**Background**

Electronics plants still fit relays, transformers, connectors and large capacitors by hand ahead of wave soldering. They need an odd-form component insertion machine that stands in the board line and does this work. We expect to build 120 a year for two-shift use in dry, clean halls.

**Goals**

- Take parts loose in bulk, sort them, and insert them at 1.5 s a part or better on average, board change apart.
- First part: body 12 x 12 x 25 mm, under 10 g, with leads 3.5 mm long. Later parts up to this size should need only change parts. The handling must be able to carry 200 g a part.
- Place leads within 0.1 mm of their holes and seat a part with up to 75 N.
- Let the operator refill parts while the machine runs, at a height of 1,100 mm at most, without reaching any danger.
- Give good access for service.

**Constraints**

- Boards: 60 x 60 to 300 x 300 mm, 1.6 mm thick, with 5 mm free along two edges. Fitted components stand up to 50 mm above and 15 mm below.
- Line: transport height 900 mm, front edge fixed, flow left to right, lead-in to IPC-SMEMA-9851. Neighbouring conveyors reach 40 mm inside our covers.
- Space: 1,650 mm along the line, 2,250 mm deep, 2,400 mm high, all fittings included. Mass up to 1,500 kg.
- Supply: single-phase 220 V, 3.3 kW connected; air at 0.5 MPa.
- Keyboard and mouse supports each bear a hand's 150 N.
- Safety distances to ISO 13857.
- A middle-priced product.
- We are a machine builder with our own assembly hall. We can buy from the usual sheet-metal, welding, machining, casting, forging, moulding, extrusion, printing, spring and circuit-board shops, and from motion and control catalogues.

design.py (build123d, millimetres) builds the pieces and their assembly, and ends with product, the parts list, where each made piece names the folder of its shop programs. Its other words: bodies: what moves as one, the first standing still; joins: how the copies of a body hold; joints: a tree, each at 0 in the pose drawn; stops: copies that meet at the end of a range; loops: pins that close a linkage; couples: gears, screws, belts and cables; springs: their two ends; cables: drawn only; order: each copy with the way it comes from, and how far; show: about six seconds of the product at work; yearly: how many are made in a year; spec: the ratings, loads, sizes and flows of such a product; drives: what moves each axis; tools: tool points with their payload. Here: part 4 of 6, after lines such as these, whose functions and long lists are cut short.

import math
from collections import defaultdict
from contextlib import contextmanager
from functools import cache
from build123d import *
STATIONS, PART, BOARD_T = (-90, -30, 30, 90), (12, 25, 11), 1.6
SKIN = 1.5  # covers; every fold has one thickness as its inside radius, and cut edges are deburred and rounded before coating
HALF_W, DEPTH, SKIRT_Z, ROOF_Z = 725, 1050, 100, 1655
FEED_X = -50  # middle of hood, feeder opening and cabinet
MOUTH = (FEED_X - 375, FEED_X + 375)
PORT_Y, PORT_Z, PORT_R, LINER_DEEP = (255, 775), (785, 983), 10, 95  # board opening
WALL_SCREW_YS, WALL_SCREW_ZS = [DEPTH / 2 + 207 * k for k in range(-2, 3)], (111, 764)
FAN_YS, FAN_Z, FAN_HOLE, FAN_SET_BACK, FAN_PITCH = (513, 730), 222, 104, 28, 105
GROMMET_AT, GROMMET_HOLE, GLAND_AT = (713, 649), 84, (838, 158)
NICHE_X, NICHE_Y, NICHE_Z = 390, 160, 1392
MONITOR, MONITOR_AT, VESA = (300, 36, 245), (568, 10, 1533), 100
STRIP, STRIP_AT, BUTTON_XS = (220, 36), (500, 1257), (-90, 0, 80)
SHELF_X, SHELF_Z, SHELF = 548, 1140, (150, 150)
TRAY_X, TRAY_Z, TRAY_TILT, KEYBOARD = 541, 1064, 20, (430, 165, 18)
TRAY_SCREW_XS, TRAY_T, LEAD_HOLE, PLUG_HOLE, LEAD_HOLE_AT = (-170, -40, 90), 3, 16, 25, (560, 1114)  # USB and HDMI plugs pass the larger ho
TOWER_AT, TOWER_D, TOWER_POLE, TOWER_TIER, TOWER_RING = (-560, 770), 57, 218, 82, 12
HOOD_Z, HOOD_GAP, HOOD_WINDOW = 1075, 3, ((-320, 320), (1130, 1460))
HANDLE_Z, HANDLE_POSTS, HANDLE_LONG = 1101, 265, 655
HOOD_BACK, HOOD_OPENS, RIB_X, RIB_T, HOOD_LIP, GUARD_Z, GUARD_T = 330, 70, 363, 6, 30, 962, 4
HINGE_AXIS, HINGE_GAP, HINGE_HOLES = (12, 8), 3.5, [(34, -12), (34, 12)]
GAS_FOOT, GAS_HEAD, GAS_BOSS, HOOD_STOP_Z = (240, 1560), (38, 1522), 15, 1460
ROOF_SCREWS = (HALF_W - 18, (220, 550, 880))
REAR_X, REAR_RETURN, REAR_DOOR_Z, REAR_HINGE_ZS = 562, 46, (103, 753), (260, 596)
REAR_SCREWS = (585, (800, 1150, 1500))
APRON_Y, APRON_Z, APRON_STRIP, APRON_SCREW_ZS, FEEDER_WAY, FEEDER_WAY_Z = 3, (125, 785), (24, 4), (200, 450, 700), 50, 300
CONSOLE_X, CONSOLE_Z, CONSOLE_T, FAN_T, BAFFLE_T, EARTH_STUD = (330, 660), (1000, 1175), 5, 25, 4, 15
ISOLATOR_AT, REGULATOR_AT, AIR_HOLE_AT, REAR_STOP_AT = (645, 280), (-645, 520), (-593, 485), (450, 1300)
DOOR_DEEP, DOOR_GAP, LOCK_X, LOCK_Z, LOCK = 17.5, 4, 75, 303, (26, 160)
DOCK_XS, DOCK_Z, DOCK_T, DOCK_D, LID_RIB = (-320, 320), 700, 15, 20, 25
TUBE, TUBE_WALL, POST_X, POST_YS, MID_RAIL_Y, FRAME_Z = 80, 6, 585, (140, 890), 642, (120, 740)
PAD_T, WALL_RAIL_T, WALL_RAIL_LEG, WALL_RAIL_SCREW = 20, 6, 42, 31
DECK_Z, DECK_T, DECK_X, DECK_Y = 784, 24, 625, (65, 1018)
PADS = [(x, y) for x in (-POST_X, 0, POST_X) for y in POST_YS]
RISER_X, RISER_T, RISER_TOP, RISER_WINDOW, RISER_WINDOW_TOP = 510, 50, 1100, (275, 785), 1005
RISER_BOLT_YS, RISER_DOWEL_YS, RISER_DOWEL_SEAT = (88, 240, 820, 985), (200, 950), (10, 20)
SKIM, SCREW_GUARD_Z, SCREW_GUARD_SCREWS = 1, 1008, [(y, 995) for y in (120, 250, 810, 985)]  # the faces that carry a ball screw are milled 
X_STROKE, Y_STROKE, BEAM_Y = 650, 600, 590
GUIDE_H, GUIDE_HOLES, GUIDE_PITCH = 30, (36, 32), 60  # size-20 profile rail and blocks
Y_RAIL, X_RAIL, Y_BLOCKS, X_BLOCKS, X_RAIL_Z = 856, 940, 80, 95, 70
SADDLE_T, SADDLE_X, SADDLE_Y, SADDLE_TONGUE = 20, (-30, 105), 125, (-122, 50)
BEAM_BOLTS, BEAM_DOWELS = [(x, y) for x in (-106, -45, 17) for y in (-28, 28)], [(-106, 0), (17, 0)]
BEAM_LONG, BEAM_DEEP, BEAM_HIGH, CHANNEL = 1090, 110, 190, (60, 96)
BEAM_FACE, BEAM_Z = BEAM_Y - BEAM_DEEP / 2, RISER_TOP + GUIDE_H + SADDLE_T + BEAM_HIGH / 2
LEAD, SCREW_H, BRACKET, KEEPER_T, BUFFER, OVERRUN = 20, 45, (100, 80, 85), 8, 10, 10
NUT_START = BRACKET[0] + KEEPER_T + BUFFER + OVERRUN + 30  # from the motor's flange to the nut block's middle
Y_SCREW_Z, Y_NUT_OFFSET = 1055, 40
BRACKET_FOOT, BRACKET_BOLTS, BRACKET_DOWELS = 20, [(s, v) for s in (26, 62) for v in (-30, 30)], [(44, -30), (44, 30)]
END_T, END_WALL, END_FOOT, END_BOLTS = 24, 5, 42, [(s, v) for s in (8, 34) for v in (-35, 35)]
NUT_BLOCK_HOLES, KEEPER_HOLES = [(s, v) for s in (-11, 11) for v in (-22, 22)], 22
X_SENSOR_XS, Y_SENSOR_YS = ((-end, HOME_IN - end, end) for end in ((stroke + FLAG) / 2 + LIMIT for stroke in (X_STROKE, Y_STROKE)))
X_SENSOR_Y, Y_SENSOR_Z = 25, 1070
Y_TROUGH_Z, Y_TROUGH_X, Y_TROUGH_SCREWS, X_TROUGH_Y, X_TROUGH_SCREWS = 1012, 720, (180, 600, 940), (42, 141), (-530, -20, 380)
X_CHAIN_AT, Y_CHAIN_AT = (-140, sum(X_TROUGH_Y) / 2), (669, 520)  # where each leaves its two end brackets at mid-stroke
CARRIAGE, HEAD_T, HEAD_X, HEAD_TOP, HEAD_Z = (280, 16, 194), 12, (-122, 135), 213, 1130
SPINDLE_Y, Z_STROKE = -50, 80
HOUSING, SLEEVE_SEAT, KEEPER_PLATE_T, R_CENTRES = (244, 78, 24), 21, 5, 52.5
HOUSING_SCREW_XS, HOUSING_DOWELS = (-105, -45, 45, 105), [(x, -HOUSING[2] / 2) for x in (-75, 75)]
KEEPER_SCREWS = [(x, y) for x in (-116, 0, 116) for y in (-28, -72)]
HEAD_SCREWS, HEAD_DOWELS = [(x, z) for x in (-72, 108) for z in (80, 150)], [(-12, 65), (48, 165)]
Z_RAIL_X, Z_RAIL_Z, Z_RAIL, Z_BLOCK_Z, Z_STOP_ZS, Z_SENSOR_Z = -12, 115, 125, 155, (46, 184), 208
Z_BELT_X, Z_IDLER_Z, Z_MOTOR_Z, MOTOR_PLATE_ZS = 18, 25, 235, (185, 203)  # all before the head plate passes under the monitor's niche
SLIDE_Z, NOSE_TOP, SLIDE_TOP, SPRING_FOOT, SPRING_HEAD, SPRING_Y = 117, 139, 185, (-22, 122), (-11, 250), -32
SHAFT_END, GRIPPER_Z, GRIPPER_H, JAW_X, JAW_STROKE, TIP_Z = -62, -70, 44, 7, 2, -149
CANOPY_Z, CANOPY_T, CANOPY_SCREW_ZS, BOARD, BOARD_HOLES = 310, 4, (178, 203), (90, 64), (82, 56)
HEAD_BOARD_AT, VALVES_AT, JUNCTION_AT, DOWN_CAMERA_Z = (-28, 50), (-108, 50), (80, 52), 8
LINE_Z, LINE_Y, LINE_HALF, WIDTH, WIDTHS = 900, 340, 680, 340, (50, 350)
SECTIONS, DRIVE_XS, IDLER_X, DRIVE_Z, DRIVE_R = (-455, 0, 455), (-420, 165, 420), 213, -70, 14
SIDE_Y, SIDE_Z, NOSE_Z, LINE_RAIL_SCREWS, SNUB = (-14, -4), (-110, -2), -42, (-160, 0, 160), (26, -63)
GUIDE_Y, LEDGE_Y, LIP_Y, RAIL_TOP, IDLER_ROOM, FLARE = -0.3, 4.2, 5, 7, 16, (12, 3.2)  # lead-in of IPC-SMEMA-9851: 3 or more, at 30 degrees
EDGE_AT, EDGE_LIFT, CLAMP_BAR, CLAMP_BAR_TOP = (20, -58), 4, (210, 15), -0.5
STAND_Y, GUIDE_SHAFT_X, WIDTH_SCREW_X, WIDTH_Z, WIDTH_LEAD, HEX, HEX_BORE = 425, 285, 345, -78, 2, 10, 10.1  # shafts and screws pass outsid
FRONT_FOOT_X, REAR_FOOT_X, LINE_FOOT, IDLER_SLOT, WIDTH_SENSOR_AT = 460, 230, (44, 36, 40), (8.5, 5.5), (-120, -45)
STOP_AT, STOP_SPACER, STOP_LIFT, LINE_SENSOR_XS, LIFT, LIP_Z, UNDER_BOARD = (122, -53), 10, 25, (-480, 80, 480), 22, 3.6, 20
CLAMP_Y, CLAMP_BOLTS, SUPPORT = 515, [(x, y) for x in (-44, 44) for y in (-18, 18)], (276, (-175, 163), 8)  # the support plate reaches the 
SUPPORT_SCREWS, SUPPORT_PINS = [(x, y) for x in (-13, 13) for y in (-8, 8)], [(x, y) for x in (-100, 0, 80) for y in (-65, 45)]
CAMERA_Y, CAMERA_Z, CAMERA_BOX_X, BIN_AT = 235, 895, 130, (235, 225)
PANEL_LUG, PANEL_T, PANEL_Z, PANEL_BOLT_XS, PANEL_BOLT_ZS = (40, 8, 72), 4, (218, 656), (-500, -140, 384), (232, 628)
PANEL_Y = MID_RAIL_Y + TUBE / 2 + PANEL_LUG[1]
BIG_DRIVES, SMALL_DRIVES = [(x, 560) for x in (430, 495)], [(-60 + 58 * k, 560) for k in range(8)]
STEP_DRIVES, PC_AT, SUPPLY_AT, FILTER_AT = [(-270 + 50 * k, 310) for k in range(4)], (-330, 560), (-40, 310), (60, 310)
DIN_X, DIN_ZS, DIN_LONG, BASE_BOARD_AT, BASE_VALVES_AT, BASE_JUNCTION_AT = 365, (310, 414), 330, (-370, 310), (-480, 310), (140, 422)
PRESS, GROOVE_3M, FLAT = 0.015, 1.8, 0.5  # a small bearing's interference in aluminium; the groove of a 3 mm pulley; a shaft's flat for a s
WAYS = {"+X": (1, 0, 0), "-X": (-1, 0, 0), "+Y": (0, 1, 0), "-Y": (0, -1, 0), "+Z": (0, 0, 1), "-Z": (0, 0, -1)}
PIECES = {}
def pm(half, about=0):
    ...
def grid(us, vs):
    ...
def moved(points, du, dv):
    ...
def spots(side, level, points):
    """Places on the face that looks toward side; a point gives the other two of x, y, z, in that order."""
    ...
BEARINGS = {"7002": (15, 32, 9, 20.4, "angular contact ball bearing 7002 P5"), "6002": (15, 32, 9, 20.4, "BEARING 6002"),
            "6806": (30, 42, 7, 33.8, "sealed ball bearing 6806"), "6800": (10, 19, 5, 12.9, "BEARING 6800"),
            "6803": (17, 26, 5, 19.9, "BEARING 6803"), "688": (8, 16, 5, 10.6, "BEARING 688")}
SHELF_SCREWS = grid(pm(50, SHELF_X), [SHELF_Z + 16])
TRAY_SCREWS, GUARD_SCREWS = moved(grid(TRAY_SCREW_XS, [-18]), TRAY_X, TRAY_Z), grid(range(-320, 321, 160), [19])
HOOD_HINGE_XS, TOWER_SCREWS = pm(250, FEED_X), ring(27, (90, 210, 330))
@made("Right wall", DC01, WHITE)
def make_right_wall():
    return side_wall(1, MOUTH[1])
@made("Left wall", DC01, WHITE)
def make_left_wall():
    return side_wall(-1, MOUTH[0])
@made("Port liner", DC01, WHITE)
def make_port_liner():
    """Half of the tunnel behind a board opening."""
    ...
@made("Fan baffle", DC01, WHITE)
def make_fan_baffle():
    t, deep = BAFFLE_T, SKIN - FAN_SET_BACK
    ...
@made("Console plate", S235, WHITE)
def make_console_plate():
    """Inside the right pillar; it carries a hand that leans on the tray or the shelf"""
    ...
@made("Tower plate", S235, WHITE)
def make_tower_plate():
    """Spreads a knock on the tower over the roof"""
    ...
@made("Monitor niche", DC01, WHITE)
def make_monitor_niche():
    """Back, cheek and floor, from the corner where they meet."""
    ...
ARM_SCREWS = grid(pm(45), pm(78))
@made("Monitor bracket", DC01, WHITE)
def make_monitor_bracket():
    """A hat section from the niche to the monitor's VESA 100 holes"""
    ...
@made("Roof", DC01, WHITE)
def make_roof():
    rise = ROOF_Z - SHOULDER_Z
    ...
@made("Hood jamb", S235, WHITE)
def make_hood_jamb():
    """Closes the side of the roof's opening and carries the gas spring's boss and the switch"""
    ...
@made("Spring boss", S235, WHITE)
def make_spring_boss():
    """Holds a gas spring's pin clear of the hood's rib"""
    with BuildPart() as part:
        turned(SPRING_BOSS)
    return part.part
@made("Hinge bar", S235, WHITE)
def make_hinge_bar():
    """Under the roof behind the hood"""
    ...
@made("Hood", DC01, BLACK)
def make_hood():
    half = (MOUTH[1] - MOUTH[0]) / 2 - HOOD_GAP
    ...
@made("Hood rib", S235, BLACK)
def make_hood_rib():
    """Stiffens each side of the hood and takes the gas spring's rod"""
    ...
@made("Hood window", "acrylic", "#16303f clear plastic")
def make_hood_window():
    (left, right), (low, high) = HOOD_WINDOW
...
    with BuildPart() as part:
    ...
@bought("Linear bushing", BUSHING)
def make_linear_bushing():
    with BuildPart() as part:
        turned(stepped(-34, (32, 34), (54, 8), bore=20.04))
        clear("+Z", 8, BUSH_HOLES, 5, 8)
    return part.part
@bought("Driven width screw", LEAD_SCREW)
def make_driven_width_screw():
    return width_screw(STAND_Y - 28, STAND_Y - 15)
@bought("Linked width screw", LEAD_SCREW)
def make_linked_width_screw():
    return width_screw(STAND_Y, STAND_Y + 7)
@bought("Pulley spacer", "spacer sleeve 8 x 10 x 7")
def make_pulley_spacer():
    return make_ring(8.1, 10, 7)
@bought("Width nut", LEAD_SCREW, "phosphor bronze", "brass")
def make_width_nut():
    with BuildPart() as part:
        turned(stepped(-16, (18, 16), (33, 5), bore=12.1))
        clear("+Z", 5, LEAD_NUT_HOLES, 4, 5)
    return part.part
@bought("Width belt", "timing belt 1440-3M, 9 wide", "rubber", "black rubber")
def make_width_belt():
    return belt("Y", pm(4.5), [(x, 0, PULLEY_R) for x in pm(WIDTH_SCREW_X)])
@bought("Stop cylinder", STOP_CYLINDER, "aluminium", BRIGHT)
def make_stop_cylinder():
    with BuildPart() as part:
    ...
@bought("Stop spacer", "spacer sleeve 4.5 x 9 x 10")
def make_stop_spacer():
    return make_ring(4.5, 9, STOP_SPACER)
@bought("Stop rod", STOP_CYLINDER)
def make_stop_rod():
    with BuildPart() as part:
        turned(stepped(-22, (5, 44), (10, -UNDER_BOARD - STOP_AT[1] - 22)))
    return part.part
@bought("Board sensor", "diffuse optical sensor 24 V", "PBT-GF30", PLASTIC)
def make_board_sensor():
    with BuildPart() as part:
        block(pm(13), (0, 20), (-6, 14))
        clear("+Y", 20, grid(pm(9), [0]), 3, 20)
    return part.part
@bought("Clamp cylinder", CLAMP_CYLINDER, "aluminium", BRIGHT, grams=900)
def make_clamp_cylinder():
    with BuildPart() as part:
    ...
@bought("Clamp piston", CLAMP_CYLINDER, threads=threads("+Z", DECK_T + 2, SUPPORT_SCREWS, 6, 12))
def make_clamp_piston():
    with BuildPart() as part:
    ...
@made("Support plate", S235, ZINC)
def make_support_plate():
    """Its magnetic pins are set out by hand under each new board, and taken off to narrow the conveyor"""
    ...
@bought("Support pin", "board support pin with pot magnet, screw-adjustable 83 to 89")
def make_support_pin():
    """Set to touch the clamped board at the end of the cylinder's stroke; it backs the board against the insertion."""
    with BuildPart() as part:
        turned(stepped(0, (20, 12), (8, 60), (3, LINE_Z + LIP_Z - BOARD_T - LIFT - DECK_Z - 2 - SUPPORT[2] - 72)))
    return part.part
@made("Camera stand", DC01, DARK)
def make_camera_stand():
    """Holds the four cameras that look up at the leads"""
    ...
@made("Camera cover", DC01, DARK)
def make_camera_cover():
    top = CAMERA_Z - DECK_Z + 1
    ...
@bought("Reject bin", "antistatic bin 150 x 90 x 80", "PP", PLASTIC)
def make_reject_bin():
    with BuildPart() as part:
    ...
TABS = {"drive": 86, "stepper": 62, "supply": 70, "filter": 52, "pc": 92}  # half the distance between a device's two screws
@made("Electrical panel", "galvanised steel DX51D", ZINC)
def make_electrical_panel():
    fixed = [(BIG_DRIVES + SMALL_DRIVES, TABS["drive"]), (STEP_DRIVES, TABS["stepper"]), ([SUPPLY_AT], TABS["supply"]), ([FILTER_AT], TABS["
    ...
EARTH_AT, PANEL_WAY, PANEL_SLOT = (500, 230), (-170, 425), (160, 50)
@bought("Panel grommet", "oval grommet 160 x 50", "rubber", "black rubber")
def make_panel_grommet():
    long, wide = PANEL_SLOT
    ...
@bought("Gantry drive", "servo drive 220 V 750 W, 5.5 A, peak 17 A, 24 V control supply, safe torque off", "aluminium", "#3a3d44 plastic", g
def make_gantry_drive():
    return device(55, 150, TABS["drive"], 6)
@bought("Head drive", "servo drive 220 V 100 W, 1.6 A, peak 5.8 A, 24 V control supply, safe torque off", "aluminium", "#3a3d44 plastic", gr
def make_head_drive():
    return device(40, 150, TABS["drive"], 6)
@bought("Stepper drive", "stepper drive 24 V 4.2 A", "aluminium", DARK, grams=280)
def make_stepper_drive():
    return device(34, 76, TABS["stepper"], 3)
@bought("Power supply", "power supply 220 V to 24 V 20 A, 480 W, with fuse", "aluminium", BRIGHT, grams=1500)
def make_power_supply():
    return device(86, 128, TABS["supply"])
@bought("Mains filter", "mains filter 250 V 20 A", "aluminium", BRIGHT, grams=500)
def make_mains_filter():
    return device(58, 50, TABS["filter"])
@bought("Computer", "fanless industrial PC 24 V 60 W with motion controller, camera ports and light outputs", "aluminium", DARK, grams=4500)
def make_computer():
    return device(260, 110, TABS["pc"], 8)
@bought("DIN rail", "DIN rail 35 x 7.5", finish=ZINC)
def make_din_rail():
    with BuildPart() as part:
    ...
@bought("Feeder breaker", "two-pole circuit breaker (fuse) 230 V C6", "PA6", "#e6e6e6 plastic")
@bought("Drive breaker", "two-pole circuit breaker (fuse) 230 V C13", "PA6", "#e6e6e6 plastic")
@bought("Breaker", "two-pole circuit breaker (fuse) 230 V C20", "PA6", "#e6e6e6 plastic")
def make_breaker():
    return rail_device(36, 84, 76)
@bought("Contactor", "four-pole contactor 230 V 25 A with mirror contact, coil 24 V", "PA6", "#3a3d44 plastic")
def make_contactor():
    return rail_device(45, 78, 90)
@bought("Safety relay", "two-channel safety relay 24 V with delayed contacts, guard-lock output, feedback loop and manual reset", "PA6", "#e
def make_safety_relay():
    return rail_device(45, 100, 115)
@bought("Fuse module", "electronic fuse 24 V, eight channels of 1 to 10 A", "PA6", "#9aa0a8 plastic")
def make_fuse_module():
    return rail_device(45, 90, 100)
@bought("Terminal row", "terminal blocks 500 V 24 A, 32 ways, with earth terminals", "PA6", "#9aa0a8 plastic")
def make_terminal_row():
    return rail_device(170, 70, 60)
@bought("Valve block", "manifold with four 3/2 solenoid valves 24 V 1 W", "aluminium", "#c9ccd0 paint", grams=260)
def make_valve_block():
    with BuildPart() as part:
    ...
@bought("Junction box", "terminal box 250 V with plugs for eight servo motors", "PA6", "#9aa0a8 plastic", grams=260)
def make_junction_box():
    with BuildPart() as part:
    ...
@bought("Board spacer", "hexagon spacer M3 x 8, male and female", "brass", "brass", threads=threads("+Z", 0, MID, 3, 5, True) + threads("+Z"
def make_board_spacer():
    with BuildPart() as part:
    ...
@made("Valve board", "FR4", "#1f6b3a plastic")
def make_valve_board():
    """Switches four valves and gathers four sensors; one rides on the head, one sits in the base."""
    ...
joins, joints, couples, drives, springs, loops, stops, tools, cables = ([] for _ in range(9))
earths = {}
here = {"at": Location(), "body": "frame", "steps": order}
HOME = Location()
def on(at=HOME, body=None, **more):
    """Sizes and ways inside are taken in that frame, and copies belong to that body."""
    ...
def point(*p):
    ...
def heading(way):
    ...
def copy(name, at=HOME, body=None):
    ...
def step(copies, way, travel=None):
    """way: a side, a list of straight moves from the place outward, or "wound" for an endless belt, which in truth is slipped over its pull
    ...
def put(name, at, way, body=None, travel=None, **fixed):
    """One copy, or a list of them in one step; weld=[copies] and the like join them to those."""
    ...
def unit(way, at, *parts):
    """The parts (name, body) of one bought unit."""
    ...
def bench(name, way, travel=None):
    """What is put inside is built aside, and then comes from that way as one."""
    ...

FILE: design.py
def standard(name, sold_as, **more):
    PIECES.setdefault(name, {"bought": sold_as, **more})
    return name


def screws(m, long, side, level, points, body=None, kind="Cap", then=None):
    name = standard(f"{kind} screw M{m}x{long}", f"{ {'Cap': 'ISO4762', 'Button': 'ISO7380', 'Set': 'ISO4026'}[kind]} M{m}x{long}")
    return put(name, spots(side, level, points), [tuple((long + 2) * v for v in WAYS[side]), *then] if then else side, body, long + 2)


def buttons(m, long, side, level, points):
    return screws(m, long, side, level, points, kind="Button")


def clinch(m, side, level, points, sheet, way=None):
    put(standard(f"Clinch nut M{m}", f"CLINCH M{m}"), spots(side, level, points), way or side, press=[sheet])


def earth_stud(name, side, level, spot, piece):
    at = spots(side, level, [spot])[0]
    put("Earth stud", at, side, travel=20, weld=[piece])
    earths[name] = [tuple(point(*(at * Pos(0, 0, out)).position)) for out in (EARTH_STUD, EARTH_STUD + 14)]


def dowels(d, long, side, level, points, piece):
    put(standard(f"Dowel {d}x{long}", f"ISO2338 {d}x{long}"), spots(side, level, points), side, press=[piece])


def bearing(kind, at, way, turning):
    more = {} if BEARINGS[kind][4].startswith("BEARING") else {"material": "steel", "finish": "steel"}
    return unit(way, at, *((standard(f"Bearing {kind} {ring}", BEARINGS[kind][4], **more), body) for ring, body in (("inner", turning), ("outer", None))))


def joint(name, kind, at, axis, span=None, parent=None, **more):
    """A joint, and the body that it moves, share their name."""
    joints.append({"name": name, "type": kind, "on": parent or here["body"], "moves": name, "at": point(*at), "axis": heading(axis), **({"range": span} if span else {}), **more})
    return name


def couple(follows, drive, between, **how):
    couples.append({"follows": follows, "drive": drive, "between": list(between), **how})


def drive(name, by, rated, peak, speed):
    drives.append({"joint": name, "by": list(by), "rated": rated, "peak": peak, "speed": speed})


def set_screw(pulley_at, hub, z, body, flat=FLAT):
    with on(pulley_at):
        screws(3, 4, "-Y", flat - hub / 2, [(0, z)], body, "Set")


def fit_feet(name, m, points, under):
    put(standard(f"Nut M{m}", f"ISO4032 M{m}"), spots("-Z", under, points), "-Z")
    return put(name, spots("+Z", 0, points), "-Z")


def fit_base():
    low, high = FRAME_Z[0] + TUBE / 2, FRAME_Z[1] - TUBE / 2
    corners = grid(pm(POST_X), POST_YS)
    posts = dict(zip(corners, put("Frame post", spots("+Z", FRAME_Z[0], corners), "+Z")))
    sides, longs = {}, {}
    for z in (low, high):
        for x in pm(POST_X):
            sides[x, z] = put("Side rail", Pos(x, sum(POST_YS) / 2, z), "+Z", weld=[posts[x, y] for y in POST_YS])
        for y in (*POST_YS, MID_RAIL_Y):
            longs[y, z] = put("Long rail", Pos(0, y, z), "+Z", weld=[posts.get((x, y), sides[x, z]) for x in pm(POST_X)])
    for x, y in corners:
        put("Foot plate", Pos(x, y, FRAME_Z[0] - PAD_T), "-Z", weld=[posts[x, y]])
    for x, y in PADS:
        put("Deck pad", Pos(x, y, FRAME_Z[1]), "+Z", weld=[posts[x, y] if x else longs[y, high]])
    for side in (-1, 1):
        for z, flip in zip((WALL_SCREW_ZS[0] + WALL_RAIL_SCREW, WALL_SCREW_ZS[1] - WALL_RAIL_SCREW), (180, 0)):
            put("Wall rail", Pos(side * (HALF_W - SKIN), DEPTH / 2, z) * Rot(0, 0, 90 - 90 * side) * Rot(flip, 0, 0), (side, 0, 0), weld=[posts[side * POST_X, y] for y in POST_YS])
    put("Base floor", Pos(0, 0, FRAME_Z[0]), "-Z", weld=[longs[y, low] for y in POST_YS])
    for z, rail_z, flip in zip(PANEL_BOLT_ZS, (low, high), (0, 180)):
        put("Panel lug", [Pos(x, PANEL_Y, z) * Rot(0, flip, 0) for x in PANEL_BOLT_XS], "+Y", weld=[longs[MID_RAIL_Y, rail_z]])
    put("Docking pad", spots("-Y", POST_YS[0] - TUBE / 2, moved(grid(DOCK_XS, [DOCK_Z]), FEED_X, 0)), "-Y", weld=[longs[POST_YS[0], high]])
    for name, spot in (("left frame", (-EARTH_AT[0], POST_YS[1])), ("right frame", (EARTH_AT[0], POST_YS[1])), ("front frame", (FEED_X + 110, POST_YS[0]))):
        earth_stud(name, "+Z", low + TUBE / 2, spot, longs[spot[1], low])
    fit_feet("Machine foot", 20, corners, FRAME_Z[0] - PAD_T)


def fit_board():
    put("Board spacer", spots("+Z", 0, BOARD_SPOTS), "+Z")
    put("Valve board", Pos(0, 0, 8), "+Z")
    screws(3, 6, "+Z", 9.6, BOARD_SPOTS)


# On the DIN rails: the piece, its rail, its place along it and the height of its terminals
RAIL_DEVICES = {"main": ("Breaker", 0, -125, 76), "first contactor": ("Contactor", 0, -75, 90), "second contactor": ("Contactor", 0, -25, 90), "relay": ("Safety relay", 0, 35, 115),
                "fuses": ("Fuse module", 0, 95, 100), "feeders": ("Feeder breaker", 1, -126, 76), "heads": ("Drive breaker", 1, -88, 76), "gantry": ("Drive breaker", 1, -50, 76),
                "terminals": ("Terminal row", 1, 60, 60)}


def fit_controls():
    face = PANEL_Y + PANEL_T
    with bench("electrical panel", "+Y", 400):
        panel = put("Electrical panel", Pos(0, PANEL_Y, 0), "+Z")
        put("Panel grommet", spots("+Y", face, [PANEL_WAY]), "+Y", snap=[panel])
        for name, points, tab in (("Gantry drive", BIG_DRIVES, "drive"), ("Head drive", SMALL_DRIVES, "drive"), ("Stepper drive", STEP_DRIVES, "stepper"),
                                  ("Power supply", [SUPPLY_AT], "supply"), ("Mains filter", [FILTER_AT], "filter"), ("Computer", [PC_AT], "pc")):
            put(name, spots("+Y", face, points), "+Y")
            screws(4, 6, "+Y", face + 2, [(x, z + dz) for x, z in points for dz in pm(TABS[tab])])
        put("Valve block", spots("+Y", face, [BASE_VALVES_AT]), "+Y")
        screws(4, 20, "+Y", face + 16, moved(VALVE_SCREWS, *BASE_VALVES_AT))
        put("Junction box", spots("+Y", face, [BASE_JUNCTION_AT]), "+Y")
        screws(4, 8, "+Y", face + 3, moved(JUNCTION_SCREWS, *BASE_JUNCTION_AT))
        with on(spots("+Y", face, [BASE_BOARD_AT])[0]):
            fit_board()
        for k, z in enumerate(DIN_ZS):
            with on(spots("+Y", face, [(DIN_X, z)])[0]):
                rail = put("DIN rail", HOME, "+Z")
                buttons(4, 6, "+Z", 1, grid(pm(DIN_LONG / 2 - 10), [0]))
                for name, row, x, _ in RAIL_DEVICES.values():
                    if row == k:
                        put(name, Pos(x, 0, 0), "+Z", snap=[rail])
    screws(4, 6, "+Y", face, [EARTH_AT])
    screws(6, 12, "+Y", face, grid(PANEL_BOLT_XS, PANEL_BOLT_ZS))
    with on(Pos(0, 0, sum(FRAME_Z) / 2)):
        put("Rear mullion", Pos(0, DEPTH - DOOR_DEEP, 0), "+Y")
        screws(8, 12, "+Y", POST_YS[1] + TUBE / 2 + 4, MULLION_SCREWS)


def fit_clamp_bar(name):
    """About its cylinder, with Y toward the board's middle."""
    put("Stop spacer", spots("+Y", -STOP_SPACER, EDGE_HOLES), "+Y")
    joint(name, "slide", (0, 8, 0), "+Z", [0, EDGE_LIFT])
    with bench(name, "+Y"):
        drive(name, unit("+Z", HOME, ("Edge cylinder", None), ("Edge piston", name)), 50, 50, 50)  # at 0.5 MPa, less the spring
        with on(body=name):
            put("Clamp bar", HOME, "-Y")
            buttons(3, 8, "-Y", -SKIN, CLAMP_BAR_HOLES)
    screws(4, 30, "+Y", 12, EDGE_HOLES)


def fit_conveyor_side(side, pulleys):
    """A side plate with its rail, three belts and clamp bar."""
    inward, outward, inner = "+Y" if side > 0 else "-Y", "-Y" if side > 0 else "+Y", side * SIDE_Y[1]
    plate, which = put("Front side plate" if side > 0 else "Rear side plate", HOME, "+Z"), "front" if side > 0 else "rear"
    put("Conveyor rail", Rot(0, 0, 90 - 90 * side), "+Z")
    screws(4, 16, "+Z", RAIL_TOP, grid(LINE_RAIL_HOLES, [side * sum(SIDE_Y) / 2]))
    for k, (middle, x, snub) in enumerate(zip(SECTIONS, DRIVE_XS, SNUBS), 1):
        turning, at = joint(f"{which} pulley {k}", "hinge", (x, 0, DRIVE_Z), "+Y"), spots(inward, inner, [(x, DRIVE_Z)])[0]
        joins.append([bearing("6803", at * Pos(0, 0, -5), inward, turning)[1], plate, "press"])
        pulleys[turning] = pulley = put("Drive pulley", at, inward, turning)
        put("Hub spacer", at * Pos(0, 0, -10.5), outward, turning)
        put("Pulley circlip", at * Pos(0, 0, -11.5), outward, turning, snap=[pulley])
        studs = [*grid(pm(IDLER_X, middle), [IDLER_Z]), snub]
        idlers = [joint(f"{which} idler {k}{end}", "hinge", (u, 0, v), "+Y") for end, (u, v) in zip("abc", studs)]
        wheels = [unit(inward, spot, ("Conveyor idler stud", None), ("Conveyor idler", name))[1] for name, spot in zip(idlers, spots(inward, inner, studs))]
        put("Idler nut", spots(outward, side * SIDE_Y[0], studs), outward)
        band = put("Outer belt" if middle else "Centre belt", Pos(middle, 2 * side, 0) * Rot(0, 0, 180 * (middle > 0)), "wound")
        for name, wheel, stud in zip(idlers, wheels, studs):
            couple(name, turning, (wheel, pulley), belt=band, **({"crossed": True} if stud is snub else {}))
    with on(Pos(EDGE_AT[0], side * (SIDE_Y[1] + STOP_SPACER), EDGE_AT[1]) * Rot(0, 0, 90 - 90 * side)):
        fit_clamp_bar(f"{which} clamp bar")
    return plate


def fit_conveyor():
    pulleys, inner = {}, SIDE_Y[1]
    joint("width", "slide", (0, WIDTH, WIDTH_Z), "+Y", [w - WIDTH for w in WIDTHS])
    belts = [joint(f"belt {k}", "hinge", (x, 0, DRIVE_Z), "+Y") for k, x in enumerate(DRIVE_XS, 1)]
    leads = [joint(f"{which} width screw", "hinge", (x, 0, WIDTH_Z), "+Y") for which, x in zip(("left", "right"), pm(WIDTH_SCREW_X))]
    plate = fit_conveyor_side(1, pulleys)
    put("Stop spacer", spots("+Y", inner, STOP_SCREWS), "+Y")
    with on(Pos(STOP_AT[0], inner + STOP_SPACER, STOP_AT[1])):
        joint("board stop", "slide", (*STOP_ROD_AT, 0), "+Z", [0, STOP_LIFT])
        drive("board stop", step([copy("Stop cylinder"), copy("Stop rod", Pos(*STOP_ROD_AT, 0), "board stop")], "+Y"), 39, 39, 100)
    screws(4, 35, "+Y", inner + STOP_SPACER + 16, STOP_SCREWS)
    put("Board sensor", [Pos(x, inner, LINE_SENSOR_Z) for x in LINE_SENSOR_XS], "+Y")
    screws(3, 25, "+Y", inner + 20, [(x + dx, LINE_SENSOR_Z) for x in LINE_SENSOR_XS for dx in pm(9)])
    put("Conveyor foot", [Pos(x, SIDE_Y[0], DECK_Z - LINE_Z) * Rot(0, 0, 180) for x in pm(FRONT_FOOT_X)], "-Y")
    screws(6, 20, "+Y", inner, [(x + dx, FOOT_SCREW_Z) for x in pm(FRONT_FOOT_X) for dx in pm(12)])
    put("Guide shaft", spots("+Y", inner - 3, GUIDE_SHAFTS), "+Y")
    screws(8, 20, "-Y", SIDE_Y[0], GUIDE_SHAFTS)
    spindles, wheels = [], []
    for name, piece, spot in zip(leads, ("Linked width screw", "Driven width screw"), WIDTH_SCREWS):
        joins.append([bearing("688", spots("+Y", inner - 5, [spot])[0], "+Y", name)[1], plate, "press"])
        spindles.append(put(piece, spots("+Y", 0, [spot])[0], "+Y", name))
        put("Pulley spacer", spots("-Y", inner - 5, [spot]), "-Y", name)
        wheels.append(put("Z pulley", at := spots("-Y", SIDE_Y[0] - 2, [spot])[0] * Rot(0, 0, 180), "-Y", name))
        set_screw(at, 16, 3, name)
    couple(*leads, wheels, belt=put("Width belt", Pos(0, SIDE_Y[0] - 14, WIDTH_Z), "wound"))
    shafts = [put("Hexagon shaft", at, "+Y", name) for name, at in zip(belts, spots("+Y", 0, DRIVES))]
    with on(Pos(0, WIDTH, 0), "width"), bench("rear rail", "+Y"):
        fit_conveyor_side(-1, pulleys)
        put("Width flag", Pos(WIDTH_SENSOR_AT[0], -SIDE_Y[0], WIDTH_SENSOR_AT[1]), "+Y")
        screws(4, 8, "+Y", SKIN - SIDE_Y[0], moved(WIDTH_FLAG_HOLES, *WIDTH_SENSOR_AT))
        put("Linear bushing", spots("+Y", -SIDE_Y[0], GUIDE_SHAFTS), "+Y")
        screws(5, 16, "+Y", 8 - SIDE_Y[0], [(x + dx, z + dz) for x, z in GUIDE_SHAFTS for dx, dz in BUSH_HOLES])
        nuts = put("Width nut", spots("+Y", -SIDE_Y[0], WIDTH_SCREWS), "+Y")
        screws(4, 12, "+Y", 5 - SIDE_Y[0], [(x + dx, z + dz) for x, z in WIDTH_SCREWS for dx, dz in LEAD_NUT_HOLES])
    couple(leads[1], "width", (spindles[1], nuts[1]), ratio=-360 / WIDTH_LEAD, unit=True)
    for name, pulley in pulleys.items():
        couple(name, belts[int(name[-1]) - 1], (pulley, shafts[int(name[-1]) - 1]), ratio=1)
    with bench("motor stand", "+Y"):
        stand = put("Motor stand", Pos(0, STAND_Y, 0), "+Z")
        joins.append([bearing("688", spots("+Y", STAND_Y, WIDTH_SCREWS[:1])[0], "-Y", leads[0])[1], stand, "press"])
        fit_slot_sensor(spots("-Y", STAND_Y, [WIDTH_SENSOR_AT])[0])
        put("Conveyor foot", [Pos(x, STAND_Y + 10, DECK_Z - LINE_Z) for x in pm(REAR_FOOT_X)], "+Y")
        screws(6, 20, "-Y", STAND_Y, [(x + dx, FOOT_SCREW_Z) for x in pm(REAR_FOOT_X) for dx in pm(12)])
    screws(8, 20, "+Y", STAND_Y + 10, GUIDE_SHAFTS)
    for name, spot in zip(belts + leads[1:], LINE_MOTORS):
        at = spots("-Y", STAND_Y + 10, [spot])[0]
        put("Small coupling", at, "+Y", name)
        motor = unit("+Y", at * Rot(0, 0, 180), ("Stepper", None), ("Stepper rotor", name))
        with on(at):
            for spot_on_hub, flat in zip(SMALL_COUPLING_SCREWS, (FLAT, 0)):
                screws(4, 6, "+Y", 10 - flat, [spot_on_hub], name, "Set")
        screws(4, 12, "+Y", STAND_Y + 15, moved(STEPPER_HOLES, *spot))
        drive(name, motor, 0.5, 1, 1200) if name in belts else drive("width", motor, 600, 900, 20)


def fit_deck():
    deck = put("Deck", Pos(0, 0, DECK_Z), "+Z")
    with on(Pos(0, CLAMP_Y, DECK_Z - DECK_T)):
        joint("board clamp", "slide", (0, 0, 0), "+Z", [0, LIFT])
        drive("board clamp", unit("-Z", HOME, ("Clamp cylinder", None), ("Clamp piston", "board clamp")), 245, 245, 75)
        screws(6, 80, "-Z", -68, CLAMP_BOLTS)
        with on(Pos(0, 0, DECK_T + 2), "board clamp"):
            put("Support plate", HOME, "+Z")
            buttons(6, 16, "+Z", SUPPORT[2], SUPPORT_SCREWS)
            for k, (x, y) in enumerate(SUPPORT_PINS, 1):  # each only sticks there by its magnet, and is lifted off before the rear rail comes in
                put("Support pin", Pos(x, y, SUPPORT[2]), "+Z", joint(f"support pin {k}", "slide", (x, y, SUPPORT[2]), "+Z", [0, 50], loose=True))
    with on(Pos(0, LINE_Y, LINE_Z)), bench("conveyor", "+Z"):
        fit_conveyor()
    screws(6, 40, "+Z", DECK_Z + LINE_FOOT[2] - 12, LINE_FOOT_BOLTS)
    with on(Pos(0, CAMERA_Y, DECK_Z)):
        with bench("cameras", "+Z"):
            put("Camera stand", HOME, "+Z")
            put("Camera", [Pos(x, 0, CAMERA_Z - DECK_Z) for x in STATIONS], "-Y")
            screws(3, 8, "+Y", 28, [(x, CAMERA_Z - DECK_Z + z) for x in STATIONS for z in CAMERA_HOLES])
        put("Camera cover", HOME, "+Z")
    screws(5, 10, "+Z", DECK_Z + 2, grid(pm(100), CAMERA_FEET))
    screws(5, 8, "+Z", DECK_Z, BIN_SCREWS)
    put("Reject bin", Pos(*BIN_AT, DECK_Z), "+Z", rests=[deck])
    dowels(10, 40, "+Z", DECK_Z - 22, grid(pm(RISER_X), RISER_DOWEL_YS), deck)
    risers = [put(name, Pos(x, 0, DECK_Z), "+Z") for name, x in zip(("Left riser", "Right riser"), pm(RISER_X))]
    screws(12, 45, "-Z", DECK_Z - DECK_T, grid(pm(RISER_X), RISER_BOLT_YS))
    return risers


def fit_screw_drive(axis, stroke, nut_turn, plug_turn, mount):
    """X runs along the screw from the motor's flange, Z away from the face that carries it."""
    along, turning = Pos(0, 0, SCREW_H) * Rot(0, 90, 0), joint(f"{axis} screw", "hinge", (0, 0, SCREW_H), "+X")
    middle, end = NUT_START + stroke / 2, end_block_at(stroke)
    dowels(6, 24, "+Z", -11, BRACKET_DOWELS, mount)
    with bench(f"{axis} drive", "+Z"):
        put("Motor bracket", HOME, "+Z")
        with on(along):
            for z in (BRACKET[0] - 18, BRACKET[0] - 9):
                bearing("7002", Pos(0, 0, z), "+Z", turning)
            keeper = put("Bearing keeper", Pos(0, 0, BRACKET[0]), "+Z")
            screws(5, 16, "+Z", BRACKET[0] + KEEPER_T, grid(pm(KEEPER_HOLES), pm(KEEPER_HOLES)))
            put("Screw buffer", Pos(0, 0, BRACKET[0] + KEEPER_T), "+Z", glue=[keeper])
            with bench(f"{axis} screw and nut", "+Z"):
                nut_at = Pos(0, 0, middle) * Rot(0, 0, nut_turn)
                spindle, nut = step([copy(f"{axis} ball screw", HOME, turning), copy("Ball nut", nut_at, axis)], "+Z")
                with on(nut_at, axis):
                    put(f"{axis} nut block", HOME, "+Z")
                    screws(5, 20, "-Z", -30, NUT_FLANGE)
            put("Screw lock nut", HOME, "-Z", turning)
            coupling = put("Screw coupling", HOME, "-Z", turning, clamp=[spindle])
            motor = unit("-Z", Rot(0, 0, plug_turn), ("Gantry motor", None), ("Gantry rotor", turning))
            joins.append([coupling, motor[1], "clamp"])
            screws(4, 16, "-X", -5, COUPLING_SCREWS, turning)
            screws(6, 20, "-Z", -8, BIG_FLANGE)
        with bench(f"{axis} end block", "+X"):
            block_copy = put("End block", Pos(end, 0, 0), "+Z")
            put("Screw buffer", along * Pos(0, 0, end - BUFFER), "-X", glue=[block_copy])
        bearing("6002", along * Pos(0, 0, end + 8), "+X", turning)
        put("Screw circlip", along * Pos(0, 0, end + 17), "+X", turning, snap=[spindle])
    screws(8, 30, "+Z", BRACKET_FOOT, BRACKET_BOLTS)
    screws(6, 25, "+Z", 16, moved(END_BOLTS, end, 0))
    couple(turning, axis, (spindle, nut), ratio=(360 if axis == "X" else -360) / LEAD, unit=True)
    drive(axis, motor, 675, 2000, 1000)  # 2.4 and 7.1 N m through a lead of 20 at 90%


def fit_guide(name, long, blocks, body):
    put(name, HOME, "+Z")
    screws(5, 20, "+Z", 9, grid(rail_holes(long), [0]))
    put("Guide block", [Pos(x, 0, 0) for x in pm(blocks)], "+X", body)


def fit_slot_sensor(at):
    with on(at):
        put("Slot sensor", HOME, "+Z")
        screws(3, 10, "+Z", 4, grid(pm(9.5), [0]))


def fit_chain_end(at, long):
    with on(at):
        put("Chain end", HOME, "+Z")
        buttons(4, long, "+Z", 3, CHAIN_SPOTS)


def fit_gantry(risers):
    joint("Y", "slide", (0, BEAM_Y, RISER_TOP), "+Y", list(pm(Y_STROKE / 2)))
    joint("X", "slide", (0, BEAM_FACE, BEAM_Z), "+X", list(pm(X_STROKE / 2)), "Y")
    outside, saddle_z = RISER_X + RISER_T / 2, RISER_TOP + GUIDE_H
    saddles = [Pos(-RISER_X, BEAM_Y, saddle_z) * Rot(0, 0, 180), Pos(RISER_X, BEAM_Y, saddle_z)]
    for x in pm(RISER_X):
        with on(Pos(x, BEAM_Y, RISER_TOP) * Rot(0, 0, 90)):
            fit_guide("Y rail", Y_RAIL, Y_BLOCKS, "Y")
    with on(Location(Plane((SKIM - outside, Y_MOTOR_Y, Y_SCREW_Z), (0, 1, 0), (-1, 0, 0)))):
        fit_screw_drive("Y", Y_STROKE, 180, 0, risers[0])
    put("Screw guard", Pos(-outside, 0, 0), "-X")
    buttons(5, 10, "-X", -outside - SKIN, SCREW_GUARD_SCREWS)
    for at in spots("+X", outside, [(BEAM_Y + y, Y_SENSOR_Z) for y in Y_SENSOR_YS]):
        fit_slot_sensor(at * Rot(0, 0, 90))
    with bench("Y trough", "+X"):
        clinch(4, "-Z", Y_TROUGH_Z, Y_CHAIN_HOLES, put("Y chain trough", Pos(outside, 0, Y_TROUGH_Z), "+X"))
    screws(6, 12, "+X", outside + 2, grid(Y_TROUGH_SCREWS, [Y_TROUGH_Z + 20]))
    fit_chain_end(Pos(*Y_CHAIN_AT, Y_CHAIN_ZS[0]) * Rot(0, 0, 90), 8)
    with on(body="Y"):
        with bench("beam", "+Z"):
            beam = put("Beam", Pos(0, BEAM_FACE, BEAM_Z), "+Z")
            for at in saddles:
                with on(at):
                    dowels(8, 24, "-Z", SADDLE_T + 11, BEAM_DOWELS, beam)
                    put("Saddle", HOME, "-Z")
                    screws(8, 25, "-Z", 9, BEAM_BOLTS)
            for at in spots("-Y", BEAM_FACE, grid([0], pm(X_RAIL_Z, BEAM_Z))):
                with on(at):
                    fit_guide("X rail", X_RAIL, X_BLOCKS, "X")
            for at in spots("-Z", saddle_z + SADDLE_T, grid(X_SENSOR_XS, [BEAM_FACE + X_SENSOR_Y])):
                fit_slot_sensor(at * Rot(0, 0, 90))
        for at in saddles:
            with on(at):
                screws(5, 20, "+Z", SADDLE_T - 6, SADDLE_BLOCK_HOLES)
        with on(saddles[0]):
            screws(6, 25, "+Z", SADDLE_T - 7, SADDLE_NUT_HOLES)
        with on(saddles[1]):
            put("Y flag", Pos(SADDLE_X[1], 0, 0), "+X")
            screws(4, 8, "+X", SADDLE_X[1] + SKIN, SADDLE_FLAG_HOLES)
            put("Chain bracket", Pos(0, 0, SADDLE_T), "+Z")
            screws(6, 16, "+Z", SADDLE_T + CHAIN_BRACKET_T, SADDLE_CHAIN_HOLES)
        fit_chain_end(Pos(*Y_CHAIN_AT, Y_CHAIN_ZS[1]) * Rot(0, 0, 90), 8)
        with on(Pos(0, BEAM_FACE, BEAM_Z + BEAM_HIGH / 2)):
            put("X chain trough", HOME, "+Z")
            buttons(4, 10, "+Z", SKIN, grid(X_TROUGH_SCREWS, X_CHAIN_AT[1:]))
            fit_chain_end(Pos(*X_CHAIN_AT, SKIN), 12)
        with on(Location(Plane((X_MOTOR_X, BEAM_FACE + CHANNEL[0], BEAM_Z), (-1, 0, 0), (0, -1, 0)))):
            fit_screw_drive("X", X_STROKE, 90, 180, beam)
    with on(Pos(0, BEAM_FACE - GUIDE_H, BEAM_Z), "X"):
        with bench("carriage", "-Y"):
            carriage = put("Carriage plate", HOME, "-Y")
            put("X flag", HOME, "+Y")
            screws(4, 8, "+Y", SKIN, X_FLAG_HOLES)
        screws(5, 16, "-Y", 6 - CARRIAGE[1], CARRIAGE_BLOCK_HOLES)
        screws(6, 20, "-Y", 7 - CARRIAGE[1], NUT_BLOCK_HOLES)
    return carriage


def fit_rotation(k):
    """Pulleys, belt and motor of one spindle, about its station."""
    sleeve, rotor_body = f"R{k} sleeve", joint(f"R{k} motor", "hinge", (0, SPINDLE_Y - R_CENTRES, 0), "+Z")
    large = put("Sleeve pulley", at := Pos(0, SPINDLE_Y, 0), "+Z", sleeve)
    put("Sleeve nut", Pos(0, SPINDLE_Y, SLEEVE_NUT_Z), "+Z", sleeve)
    set_screw(at, 33, 9, sleeve, flat=0)
    with on(Pos(0, SPINDLE_Y - R_CENTRES, 0)):
        motor = step([copy("R motor", Rot(0, 0, 180)), copy("R rotor", HOME, rotor_body)], "-Z")
        screws(4, 10, "-Z", -5, SMALL_FLANGE)
        small = put("R motor pulley", at := Pos(0, 0, 6), "+Z", rotor_body)
        set_screw(at, 16, 3, rotor_body)
    couple(rotor_body, sleeve, (small, large), belt=put("R belt", Pos(0, SPINDLE_Y, 0), "wound"))
    drive(f"R{k}", motor, 0.45, 1.35, 1000)  # 0.16 and 0.48 N m through 3 : 1


def fit_z_guide(lift):
    with on(spots("-Y", 0, [(Z_RAIL_X, Z_RAIL_Z)])[0] * Rot(0, 0, 90)):
        put("Z rail", HOME, "+Z")
        screws(3, 10, "+Z", 3.5, grid(rail_holes(Z_RAIL, 25), [0]))
        put("Z block", Pos(Z_BLOCK_Z - Z_RAIL_Z, 0, 0), "+X", lift)
    put("Z stop", spots("-Y", 0, grid([Z_RAIL_X], Z_STOP_ZS)), "-Y")
    fit_slot_sensor(spots("-Y", 0, [(Z_RAIL_X, Z_SENSOR_Z)])[0])


def fit_lift(k):
    """Motor, belt, slide and spring of one spindle, about its station."""
    lift, rotor_body, idler = f"Z{k}", joint(f"Z{k} motor", "hinge", (Z_BELT_X, 0, Z_MOTOR_Z), "-Y"), joint(f"Z{k} idler", "hinge", (Z_BELT_X, 0, Z_IDLER_Z), "-Y")
    wheel = unit([(0, -10, 0), (0, 0, 320)], spots("-Y", 0, [(Z_BELT_X, Z_IDLER_Z)])[0], ("Z idler stud", None), ("Z idler", idler))[1]
    with bench(f"Z{k} motor on its plate", "+Z"):
        with on(spots("-Y", 0, [(Z_BELT_X, Z_MOTOR_Z)])[0]):
            motor = unit("+Z", HOME, ("Z motor", None), ("Z rotor", rotor_body))
            pulley = put("Z pulley", at := Pos(0, 0, 6), "+Z", rotor_body)
            set_screw(at, 16, 3, rotor_body)
        put("Z motor plate", Pos(Z_BELT_X, 0, Z_MOTOR_Z), "-Y")
        screws(4, 10, "+Y", 5, moved(SMALL_FLANGE, Z_BELT_X, Z_MOTOR_Z))
        put("Long spring post", spots("-Y", -5, [SPRING_HEAD]), "-Y")
    screws(4, 12, "-Y", -5, grid([Z_BELT_X], MOTOR_PLATE_ZS))
    with on(body=lift):
        with bench(f"Z{k} slide", "-Y"):
            put("Z slide", HOME, "+Z")
            put("Bearing cup", Pos(0, SPINDLE_Y, NOSE_TOP), "+Z")
            for z in (NOSE_TOP - 10, NOSE_TOP - 5):
                bearing("6800", Pos(0, SPINDLE_Y, z), "+Z", f"R{k}")
            put("Bearing retainer", Pos(0, SPINDLE_Y, NOSE_TOP), "+Z")
            screws(3, 8, "+Z", NOSE_TOP + 2, moved(RETAINER_SCREWS, 0, SPINDLE_Y))
            clamp = put("Belt clamp", Pos(BELT_SIDE, 0, 0), "+X")
            screws(3, 10, "+X", BELT_SIDE + 5, CLAMP_SCREWS)
            put("Z flag", Pos(0, 0, SLIDE_TOP), "+Z")
            screws(3, 6, "+Z", SLIDE_TOP + SKIN, [FLAG_SCREW])
            put("Short spring post", spots("-Y", -25, [SPRING_FOOT]), "-Y")
        screws(3, 12, "-Y", -22, moved(MINI_SPOTS, Z_RAIL_X, Z_BLOCK_Z))
    band = put("Z belt", Pos(Z_BELT_X, 0, 0), "wound")
    (x, z), (top_x, top_z) = SPRING_FOOT, SPRING_HEAD
    with on(Location(Plane((x, SPRING_Y, z), (0, 1, 0), (top_x - x, 0, top_z - z)))):
        spring = put("Z spring", Pos(0, 0, 3), "-X")
        springs.append({"copy": spring, "from": [lift, point(0, 0, 3)], "to": ["X", point(0, 0, 3 + SPRING_FITTED)]})
    couple(rotor_body, lift, (pulley, clamp), ratio=6, belt=band)
    couple(idler, rotor_body, (wheel, pulley), belt=band)
    drive(lift, motor, 33, 98, 600)  # 0.32 and 0.95 N m on the 20-tooth pulley


def fit_spindle(k):
    """Ball spline, air union and gripper, about the spindle's axis."""
    turn, sleeve = f"R{k}", f"R{k} sleeve"
    nut, shaft = unit("-Z", HOME, ("Spline nut", sleeve), ("Spline shaft", turn))
    screws(4, 12, "-Z", -42, SPLINE_FLANGE, sleeve)
    couple(sleeve, turn, (nut, shaft), ratio=1)
    with on(body=turn):
        put("Spindle nut", Pos(0, 0, NOSE_TOP), "+Z")
        put("Air union", Pos(0, 0, SHAFT_TOP), "+Z")
        with on(Pos(0, 0, GRIPPER_Z)):
            with bench(f"gripper {k}", "-Z"):
                jaws = {joint(f"jaw {k}{end}", "slide", (0, 0, -GRIPPER_H), (-side, 0, 0), [0, JAW_STROKE]): Rot(0, 0, 90 - 90 * side) * Pos(JAW_X, 0, -GRIPPER_H) for end, side in zip("ab", (1, -1))}
                gripper, *moving = step([copy("Gripper"), *(copy("Gripper jaw", at, name) for name, at in jaws.items())], "+Z")
                for (name, at), jaw in zip(jaws.items(), moving):
                    drive(name, (gripper, jaw), 7, 7, 50)
                    with on(at, name):
                        put("Finger pad", HOME, "-Z", glue=[put("Finger", HOME, "+X")])
                        screws(2.5, 6, "+X", 5, JAW_HOLES)
                put("Adapter seal", Pos(0, 0, 0.4), "+Z")
                put("Tool adapter", HOME, "+Z")
                screws(3, 10, "+Z", 5, grid(pm(11.25), [0]))
                put("Adapter seal", Pos(0, 0, 7.6), "+Z")
            screws(3, 4, "-Y", -8.5, [(0, 16)], kind="Set")
    tools.append({"on": gripper, "at": point(0, 0, TIP_Z), "payload_kg": 0.2})

def fit_head(carriage):
    low = -HOUSING[2] / 2
    for k, x in enumerate(STATIONS, 1):
        joint(f"Z{k}", "slide", (x, SPINDLE_Y, NOSE_TOP), "-Z", [0, Z_STROKE])
        joint(f"R{k}", "hinge", (x, SPINDLE_Y, NOSE_TOP), "+Z", [-180, 180], f"Z{k}")
        joint(f"R{k} sleeve", "hinge", (x, SPINDLE_Y, 0), "+Z")
    dowels(6, 20, "-Y", HEAD_T + 10, HEAD_DOWELS, carriage)
    with bench("head", "-Y"):
        housing = put("Spindle housing", HOME, "+Z")
        for k, x in enumerate(STATIONS, 1):
            bearing("6806", Pos(x, SPINDLE_Y, -SLEEVE_SEAT), "+Z", f"R{k} sleeve")
            put("Outer spacer", Pos(x, SPINDLE_Y, 7 - SLEEVE_SEAT), "+Z")
            put("Inner spacer", Pos(x, SPINDLE_Y, 7 - SLEEVE_SEAT), "+Z", f"R{k} sleeve")
            bearing("6806", Pos(x, SPINDLE_Y, -7), "+Z", f"R{k} sleeve")
            put("Spline sleeve", Pos(x, SPINDLE_Y, 0), "-Z", f"R{k} sleeve")
        put("Keeper plate", HOME, "+Z")
        screws(4, 12, "+Z", KEEPER_PLATE_T, KEEPER_SCREWS)
        dowels(6, 20, "+Y", -11, HOUSING_DOWELS, housing)
        put("Head plate", HOME, "+Y")
        screws(5, 16, "+Y", HEAD_T - 5.5, grid(HOUSING_SCREW_XS, [low]))
        for k, x in enumerate(STATIONS, 1):
            with on(Pos(x, 0, 0)):
                fit_z_guide(f"Z{k}")
        for k, x in enumerate(STATIONS, 1):
            with on(Pos(x, 0, 0)):
                fit_lift(k)
                fit_rotation(k)
                with on(Pos(0, SPINDLE_Y, 0) * Rot(0, 0, 180)):
                    fit_spindle(k)
        with on(Pos(-HOUSING[0] / 2, 0, 0)):
            with bench("head camera", "-X"):
                put("Head camera plate", HOME, "+Z")
                put("Camera", Pos(-29, SPINDLE_Y, DOWN_CAMERA_Z) * Rot(0, 0, 90) * Rot(180, 0, 0), "-X")
                screws(3, 8, "+X", 0, [(SPINDLE_Y, DOWN_CAMERA_Z - z) for z in CAMERA_HOLES])
            screws(4, 8, "-X", -3, DOWN_CAMERA_SCREWS)
    screws(6, 16, "-Y", 6.5, HEAD_SCREWS)
    put("Canopy", HOME, "+Z")
    for side, x in zip(("-X", "+X"), pm(CARRIAGE[0] / 2 + CANOPY_T)):
        screws(4, 10, side, x, grid([CARRIAGE_MID], CANOPY_SCREW_ZS))
    with on(Pos(*HEAD_BOARD_AT, CANOPY_Z)):
        fit_board()
    put("Chain post", Pos(0, 0, CANOPY_Z), "+Z")
    screws(4, 8, "+Z", CANOPY_Z + CANOPY_T, CHAIN_POST_SCREWS)
    fit_chain_end(Pos(X_CHAIN_AT[0], HEAD_CHAIN_Y, X_CHAIN_ZS[1] - HEAD_Z), 8)
    put("Valve block", Pos(*VALVES_AT, CANOPY_Z), "+Z")
    screws(4, 20, "+Z", CANOPY_Z + 16, moved(VALVE_SCREWS, *VALVES_AT))
    put("Junction box", Pos(*JUNCTION_AT, CANOPY_Z), "+Z")
    screws(4, 8, "+Z", CANOPY_Z + 3, moved(JUNCTION_SCREWS, *JUNCTION_AT))


def fit_switch(name, side, level, spot, panel):
    back = ("-" if side[0] == "+" else "+") + side[1]
    put(name, spots(side, level, [spot]), side)
    put("Panel nut", spots(back, level + panel * sum(WAYS[back]), [spot]), back)


def fit_wall(side):
    out, inward, outward = side * HALF_W, "-X" if side > 0 else "+X", "+X" if side > 0 else "-X"
    which, middle = "right" if side > 0 else "left", sum(REAR_DOOR_Z) / 2
    with bench(f"{which} wall", outward, 800):
        wall = put(f"{which.title()} wall", HOME, "+Z")
        for flip in (0, 180):
            put("Port liner", Pos(out - side * SKIN, sum(PORT_Y) / 2, sum(PORT_Z) / 2) * Rot(0, 0, 90 - 90 * side) * Rot(flip, 0, 0), inward, weld=[wall])
        put("Apron strip", Pos(MOUTH[side > 0] - side * APRON_STRIP[0] / 2, APRON_Y + SKIN, 0), inward, weld=[wall])
        if side > 0:
            baffles = put("Fan baffle", [Pos(out - SKIN, y, FAN_Z) for y in FAN_YS], inward, weld=[wall])
            put("Console plate", Pos(0, SKIN, 0), "+Y", weld=[wall])
            niche = put("Monitor niche", Pos(NICHE_X, NICHE_Y, NICHE_Z), "+Z", weld=[wall])
            put("Split grommet", spots("-Y", NICHE_Y, [MONITOR_AT[::2]]), "-Y", snap=[niche])
        earth_stud(f"{which} wall", inward, out - side * SKIN, (POST_YS[1] + 70, EARTH_AT[1] + 15), wall)
        clinch(5, "-Z", ROOF_Z - 2 * SKIN, grid([side * ROOF_SCREWS[0]], ROOF_SCREWS[1]), wall)
        clinch(5, "-Y", DEPTH - SKIN, grid([side * REAR_SCREWS[0]], REAR_SCREWS[1]), wall)
        clinch(4, outward, side * (REAR_X + SKIN), [(DEPTH - y, z + dz) for z in REAR_HINGE_ZS for y, dz in HINGE_HOLES], wall)
        fit_door(f"rear {which} door", "Rear door", (side * REAR_X, DEPTH, middle), -side, -1, REAR_X, REAR_HINGE_ZS, middle, "Rear mullion-1")
        if side < 0:
            clinch(5, "-Y", DEPTH - SKIN, moved(grid(pm(20), [0]), *REGULATOR_AT), wall)
            put("Lead grommet", spots("+Y", DEPTH, [AIR_HOLE_AT]), "+Y", snap=[wall])
            put("Air regulator", Pos(REGULATOR_AT[0], DEPTH, REGULATOR_AT[1]), "+Y")
            buttons(5, 8, "+Y", DEPTH + 3, moved(grid(pm(20), [0]), *REGULATOR_AT))
        else:
            for y, baffle in zip(FAN_YS, baffles):
                put("Fan duct", spots("+X", out - FAN_SET_BACK, [(y, FAN_Z)]), "-Z", travel=130, glue=[baffle])
                put("Fan", spots("-X", out - FAN_SET_BACK - BAFFLE_T, [(y, FAN_Z)]), "-X")
                screws(4, 30, "-X", out - FAN_SET_BACK - BAFFLE_T - FAN_T, moved(grid(pm(FAN_PITCH / 2), pm(FAN_PITCH / 2)), y, FAN_Z))
            put("Line grommet", spots("+X", out, [GROMMET_AT]), "+X", snap=[wall])
            put("Split grommet", spots("-Y", 0, [LEAD_HOLE_AT]), "-Y", snap=[wall])
            put("Mains gland", spots("+X", out, [GLAND_AT]), "+X")
            put("Gland nut", spots("-X", out - SKIN, [GLAND_AT]), "-X")
            fit_switch("Isolator", "+Y", DEPTH, ISOLATOR_AT, SKIN)
            put("Button strip", Pos(STRIP_AT[0], 0, STRIP_AT[1]), "-Y")
            for name, x in zip(("Push button", "Push button", "Front stop button"), BUTTON_XS):
                fit_switch(name, "-Y", -2, (STRIP_AT[0] + x, STRIP_AT[1]), 2 + SKIN)
            with bench("monitor", "-Y"):
                unit("-Y", Pos(*MONITOR_AT), ("Monitor", None), ("Monitor glass", None))
                bracket = put("Monitor bracket", Pos(MONITOR_AT[0], NICHE_Y, MONITOR_AT[2]), "+Y")
                clinch(5, "-Y", NICHE_Y - 2, moved(ARM_SCREWS, *MONITOR_AT[::2]), bracket)
                screws(4, 8, "+Y", MONITOR_AT[1] + MONITOR[1] + 2, moved(grid(pm(VESA / 2), pm(VESA / 2)), *MONITOR_AT[::2]))
            buttons(5, 8, "+Y", NICHE_Y + SKIN, moved(ARM_SCREWS, *MONITOR_AT[::2]))
            put("Mouse shelf", Pos(SHELF_X, 0, SHELF_Z), "-Y")
            buttons(5, 10, "-Y", -TRAY_T, SHELF_SCREWS)
            with bench("keyboard tray", "-Y"):
                clinch(5, "-Y", -TRAY_T, TRAY_SCREWS, put("Keyboard tray", Pos(TRAY_X, 0, TRAY_Z), "+Z"), [(0, -10, 0), (0, 0, -100)])
            buttons(5, 12, "+Y", SKIN + CONSOLE_T, TRAY_SCREWS)
    buttons(6, 10, outward, out, grid(WALL_SCREW_YS, WALL_SCREW_ZS))


def fit_hinges(frames, leaf_body, sheet):
    for at in frames:
        with on(at):
            joins.append([unit("+Y", HOME, ("Hinge foot", "frame"), ("Hinge leaf", leaf_body))[1], sheet, "weld"])


def fit_hinge_screws(frames, then=None):
    for at in frames:
        with on(at):
            screws(4, 8, "+X", 3, HINGE_HOLES, kind="Button", then=then)


def fit_roof():
    hinges = [Location(Plane((x, HOOD_BACK, ROOF_Z), (0, -1, 0), (1, 0, 0))) for x in HOOD_HINGE_XS]
    with bench("roof", "+Z"):
        roof = put("Roof", Pos(0, 0, ROOF_Z), "+Z")
        jambs = put("Hood jamb", [Pos(MOUTH[0] - 2, 0, 0), Pos(MOUTH[1] + 2, 0, 0)], "-Z", weld=[roof])
        put("Hinge bar", Pos(FEED_X, HOOD_BACK, ROOF_Z), "-Z", weld=[roof, *jambs])
        put("Tower plate", Pos(*TOWER_AT, ROOF_Z - SKIN), "-Z", weld=[roof])
        for inward, x, jamb in zip(("+X", "-X"), MOUTH, jambs):
            put("Spring boss", spots(inward, x, [GAS_FOOT]), inward, weld=[jamb])
        earth_stud("roof", "-Z", ROOF_Z - SKIN, (FEED_X - 150, HOOD_BACK + 90), roof)
        with on(Pos(*TOWER_AT, ROOF_Z)):
            put("Lead grommet", HOME, "+Z", snap=[roof])
            lamps = [copy(name, Pos(0, 0, TOWER_POLE + 42 + k * TOWER_TIER)) for k, colour in enumerate(("Green", "Yellow", "Red")) for name in (f"{colour} lamp", "Tower ring")]
            step([copy("Tower pole"), *lamps], "+Z")
            buttons(4, 10, "+Z", 4, TOWER_SCREWS)
        switches = []
        for inward, x, corner in zip(("+X", "-X"), MOUTH, (0, -14)):
            switches.append(put("Hood switch", Pos(x + corner, 48, HOOD_STOP_Z), inward))
            screws(4, 20, inward, x + 14 * WAYS[inward][0], grid([48], pm(16, HOOD_STOP_Z)))
        with on(Pos(FEED_X, 0, 0), "hood"), bench("hood", [(0, -60, 0), (0, -400, 400)]):
            hood = put("Hood", HOME, "+Z")
            ribs = put("Hood rib", [Pos(x, 0, 0) for x in pm(RIB_X)], (0, 1, -0.02), weld=[hood])
            fit_hinges([Pos(-FEED_X, 0, 0) * at for at in hinges], "hood", hood)
            earth_stud("hood", "-Z", ROOF_Z - SKIN, (-150, HOOD_BACK - 50), hood)
            clinch(4, "+Z", HOOD_Z + SKIN, GUARD_SCREWS, hood)
            put("Hood window", Pos(0, SKIN, 0), "+Y", glue=[hood])
            put("Hand guard", HOME, "-Z")
            buttons(4, 8, "-Z", HOOD_Z - GUARD_T, GUARD_SCREWS)
            put("Hood handle", Pos(0, 0, HANDLE_Z), "-Y")
            buttons(6, 12, "+Y", SKIN, grid(pm(HANDLE_POSTS), [HANDLE_Z]))
        fit_hinge_screws(hinges)
        along = (0, *((b - a) / GAS_LONG for a, b in zip(GAS_FOOT, GAS_HEAD)))
        for which, inward, x in zip(("left", "right"), ("+X", "-X"), MOUTH):
            seat_x, middle = (x + out * WAYS[inward][0] for out in (GAS_BOSS, GAS_BOSS + 9))
            barrel = joint(f"{which} gas spring", "hinge", (middle, *GAS_FOOT), "+X")
            rod = joint(f"{which} gas rod", "slide", (middle, *GAS_FOOT), along, [-1, round(GAS_STROKE + 0.3, 1)], barrel)
            strut = unit(inward, Location(Plane((middle, *GAS_FOOT), WAYS[inward], along)), ("Gas spring", barrel), ("Gas spring rod", rod))
            put("Spring pin", spots(inward, seat_x, [GAS_FOOT]), inward)
            put("Spring pin", spots(inward, seat_x, [GAS_HEAD]), inward, "hood")
            loops.append({"between": [rod, "hood"], "at": point(middle, *GAS_HEAD), "axis": [1, 0, 0]})
    buttons(5, 8, "+Z", ROOF_Z, grid(pm(ROOF_SCREWS[0]), ROOF_SCREWS[1]))
    joint("hood", "hinge", (FEED_X, *HOOD_PIVOT), "-X", [0, HOOD_OPENS], holds_by=strut)
    stops.extend([{"joint": "hood", "at": 0, "between": [ribs[1], switches[1]]}, {"joint": "hood", "at": HOOD_OPENS, "between": strut}])


def fit_door(name, piece, corner, along, inward, wide, hinge_zs, lock_z, keeper, mirrored=False, open_top=False):
    """corner: on the hinges' plane and the outer face, at the door's middle height; along, inward: signs of X and Y."""
    up = along * inward
    frame = Location(Plane(corner, (along, 0, 0), (0, 0, up)))
    hinges = [frame * Pos(0, 0, up * (z - corner[2])) for z in hinge_zs]
    lock = Location(Plane((corner[0] + along * (wide - LOCK_X), corner[1], lock_z), (inward, 0, 0), (0, 0, 1)))
    with on(body=name), bench(name, (0, -inward, 0)):
        leaf = put(piece, Pos(*corner) if mirrored else frame, "+Z")
        fit_hinges(hinges, name, leaf)
        with on(frame):
            earth_stud(name, "+Y", SKIN, (110, 0), leaf)
        with on(lock):
            put("Door lock", HOME, "-Y")
            screws(4, 6, "+Y", SKIN, grid([0], pm(70)))
    fit_hinge_screws(hinges, [(60, 150, 0), (0, 0, 900 * up)] if open_top else None)
    with on(frame):
        cam_at = (wide - LOCK_X, 0, up * (lock_z - corner[2]))
        joint(name, "hinge", (*HINGE_AXIS, 0), "-Z", [0, 100], after={f"{name} lock": 90})
        put("Lock cam", Pos(*cam_at), "+Y", joint(f"{name} lock", "hinge", cam_at, "+Y", [0, 90], name))
    stops.append({"joint": name, "at": 0, "between": [leaf, keeper]})


def fit_covers():
    for side in (-1, 1):
        fit_wall(side)
    with on(Pos(FEED_X, APRON_Y, 0)):
        with bench("apron", "-Y"):
            apron = put("Apron", HOME, "+Z")
            earth_stud("apron", "+Y", SKIN, (110, EARTH_AT[1]), apron)
            put("Feeder grommet", spots("-Y", 0, [(0, FEEDER_WAY_Z)]), "-Y", snap=[apron])
        buttons(5, 8, "-Y", 0, APRON_SCREWS)
    fit_roof()
    with bench("rear panel", "+Y"):
        earth_stud("rear panel", "-Y", DEPTH, (-EARTH_AT[0], DECK_Z + 36), put("Rear panel", Pos(0, DEPTH, 0), "+Y"))
        fit_switch("Rear stop button", "+Y", DEPTH + SKIN, REAR_STOP_AT, SKIN)
    buttons(5, 8, "+Y", DEPTH + SKIN, grid(pm(REAR_SCREWS[0]), REAR_SCREWS[1]))
    put("Mouse", Pos(SHELF_X - 12, -SHELF[1] / 2, SHELF_Z), "+Z", rests=["Mouse shelf-1"])
    y, z = on_tray(5)
    put("Keyboard", Pos(TRAY_X, y, TRAY_Z + z) * Rot(TRAY_TILT, 0, 0), [(0, -14, 38), (0, -300, 0)], rests=["Keyboard tray-1"])
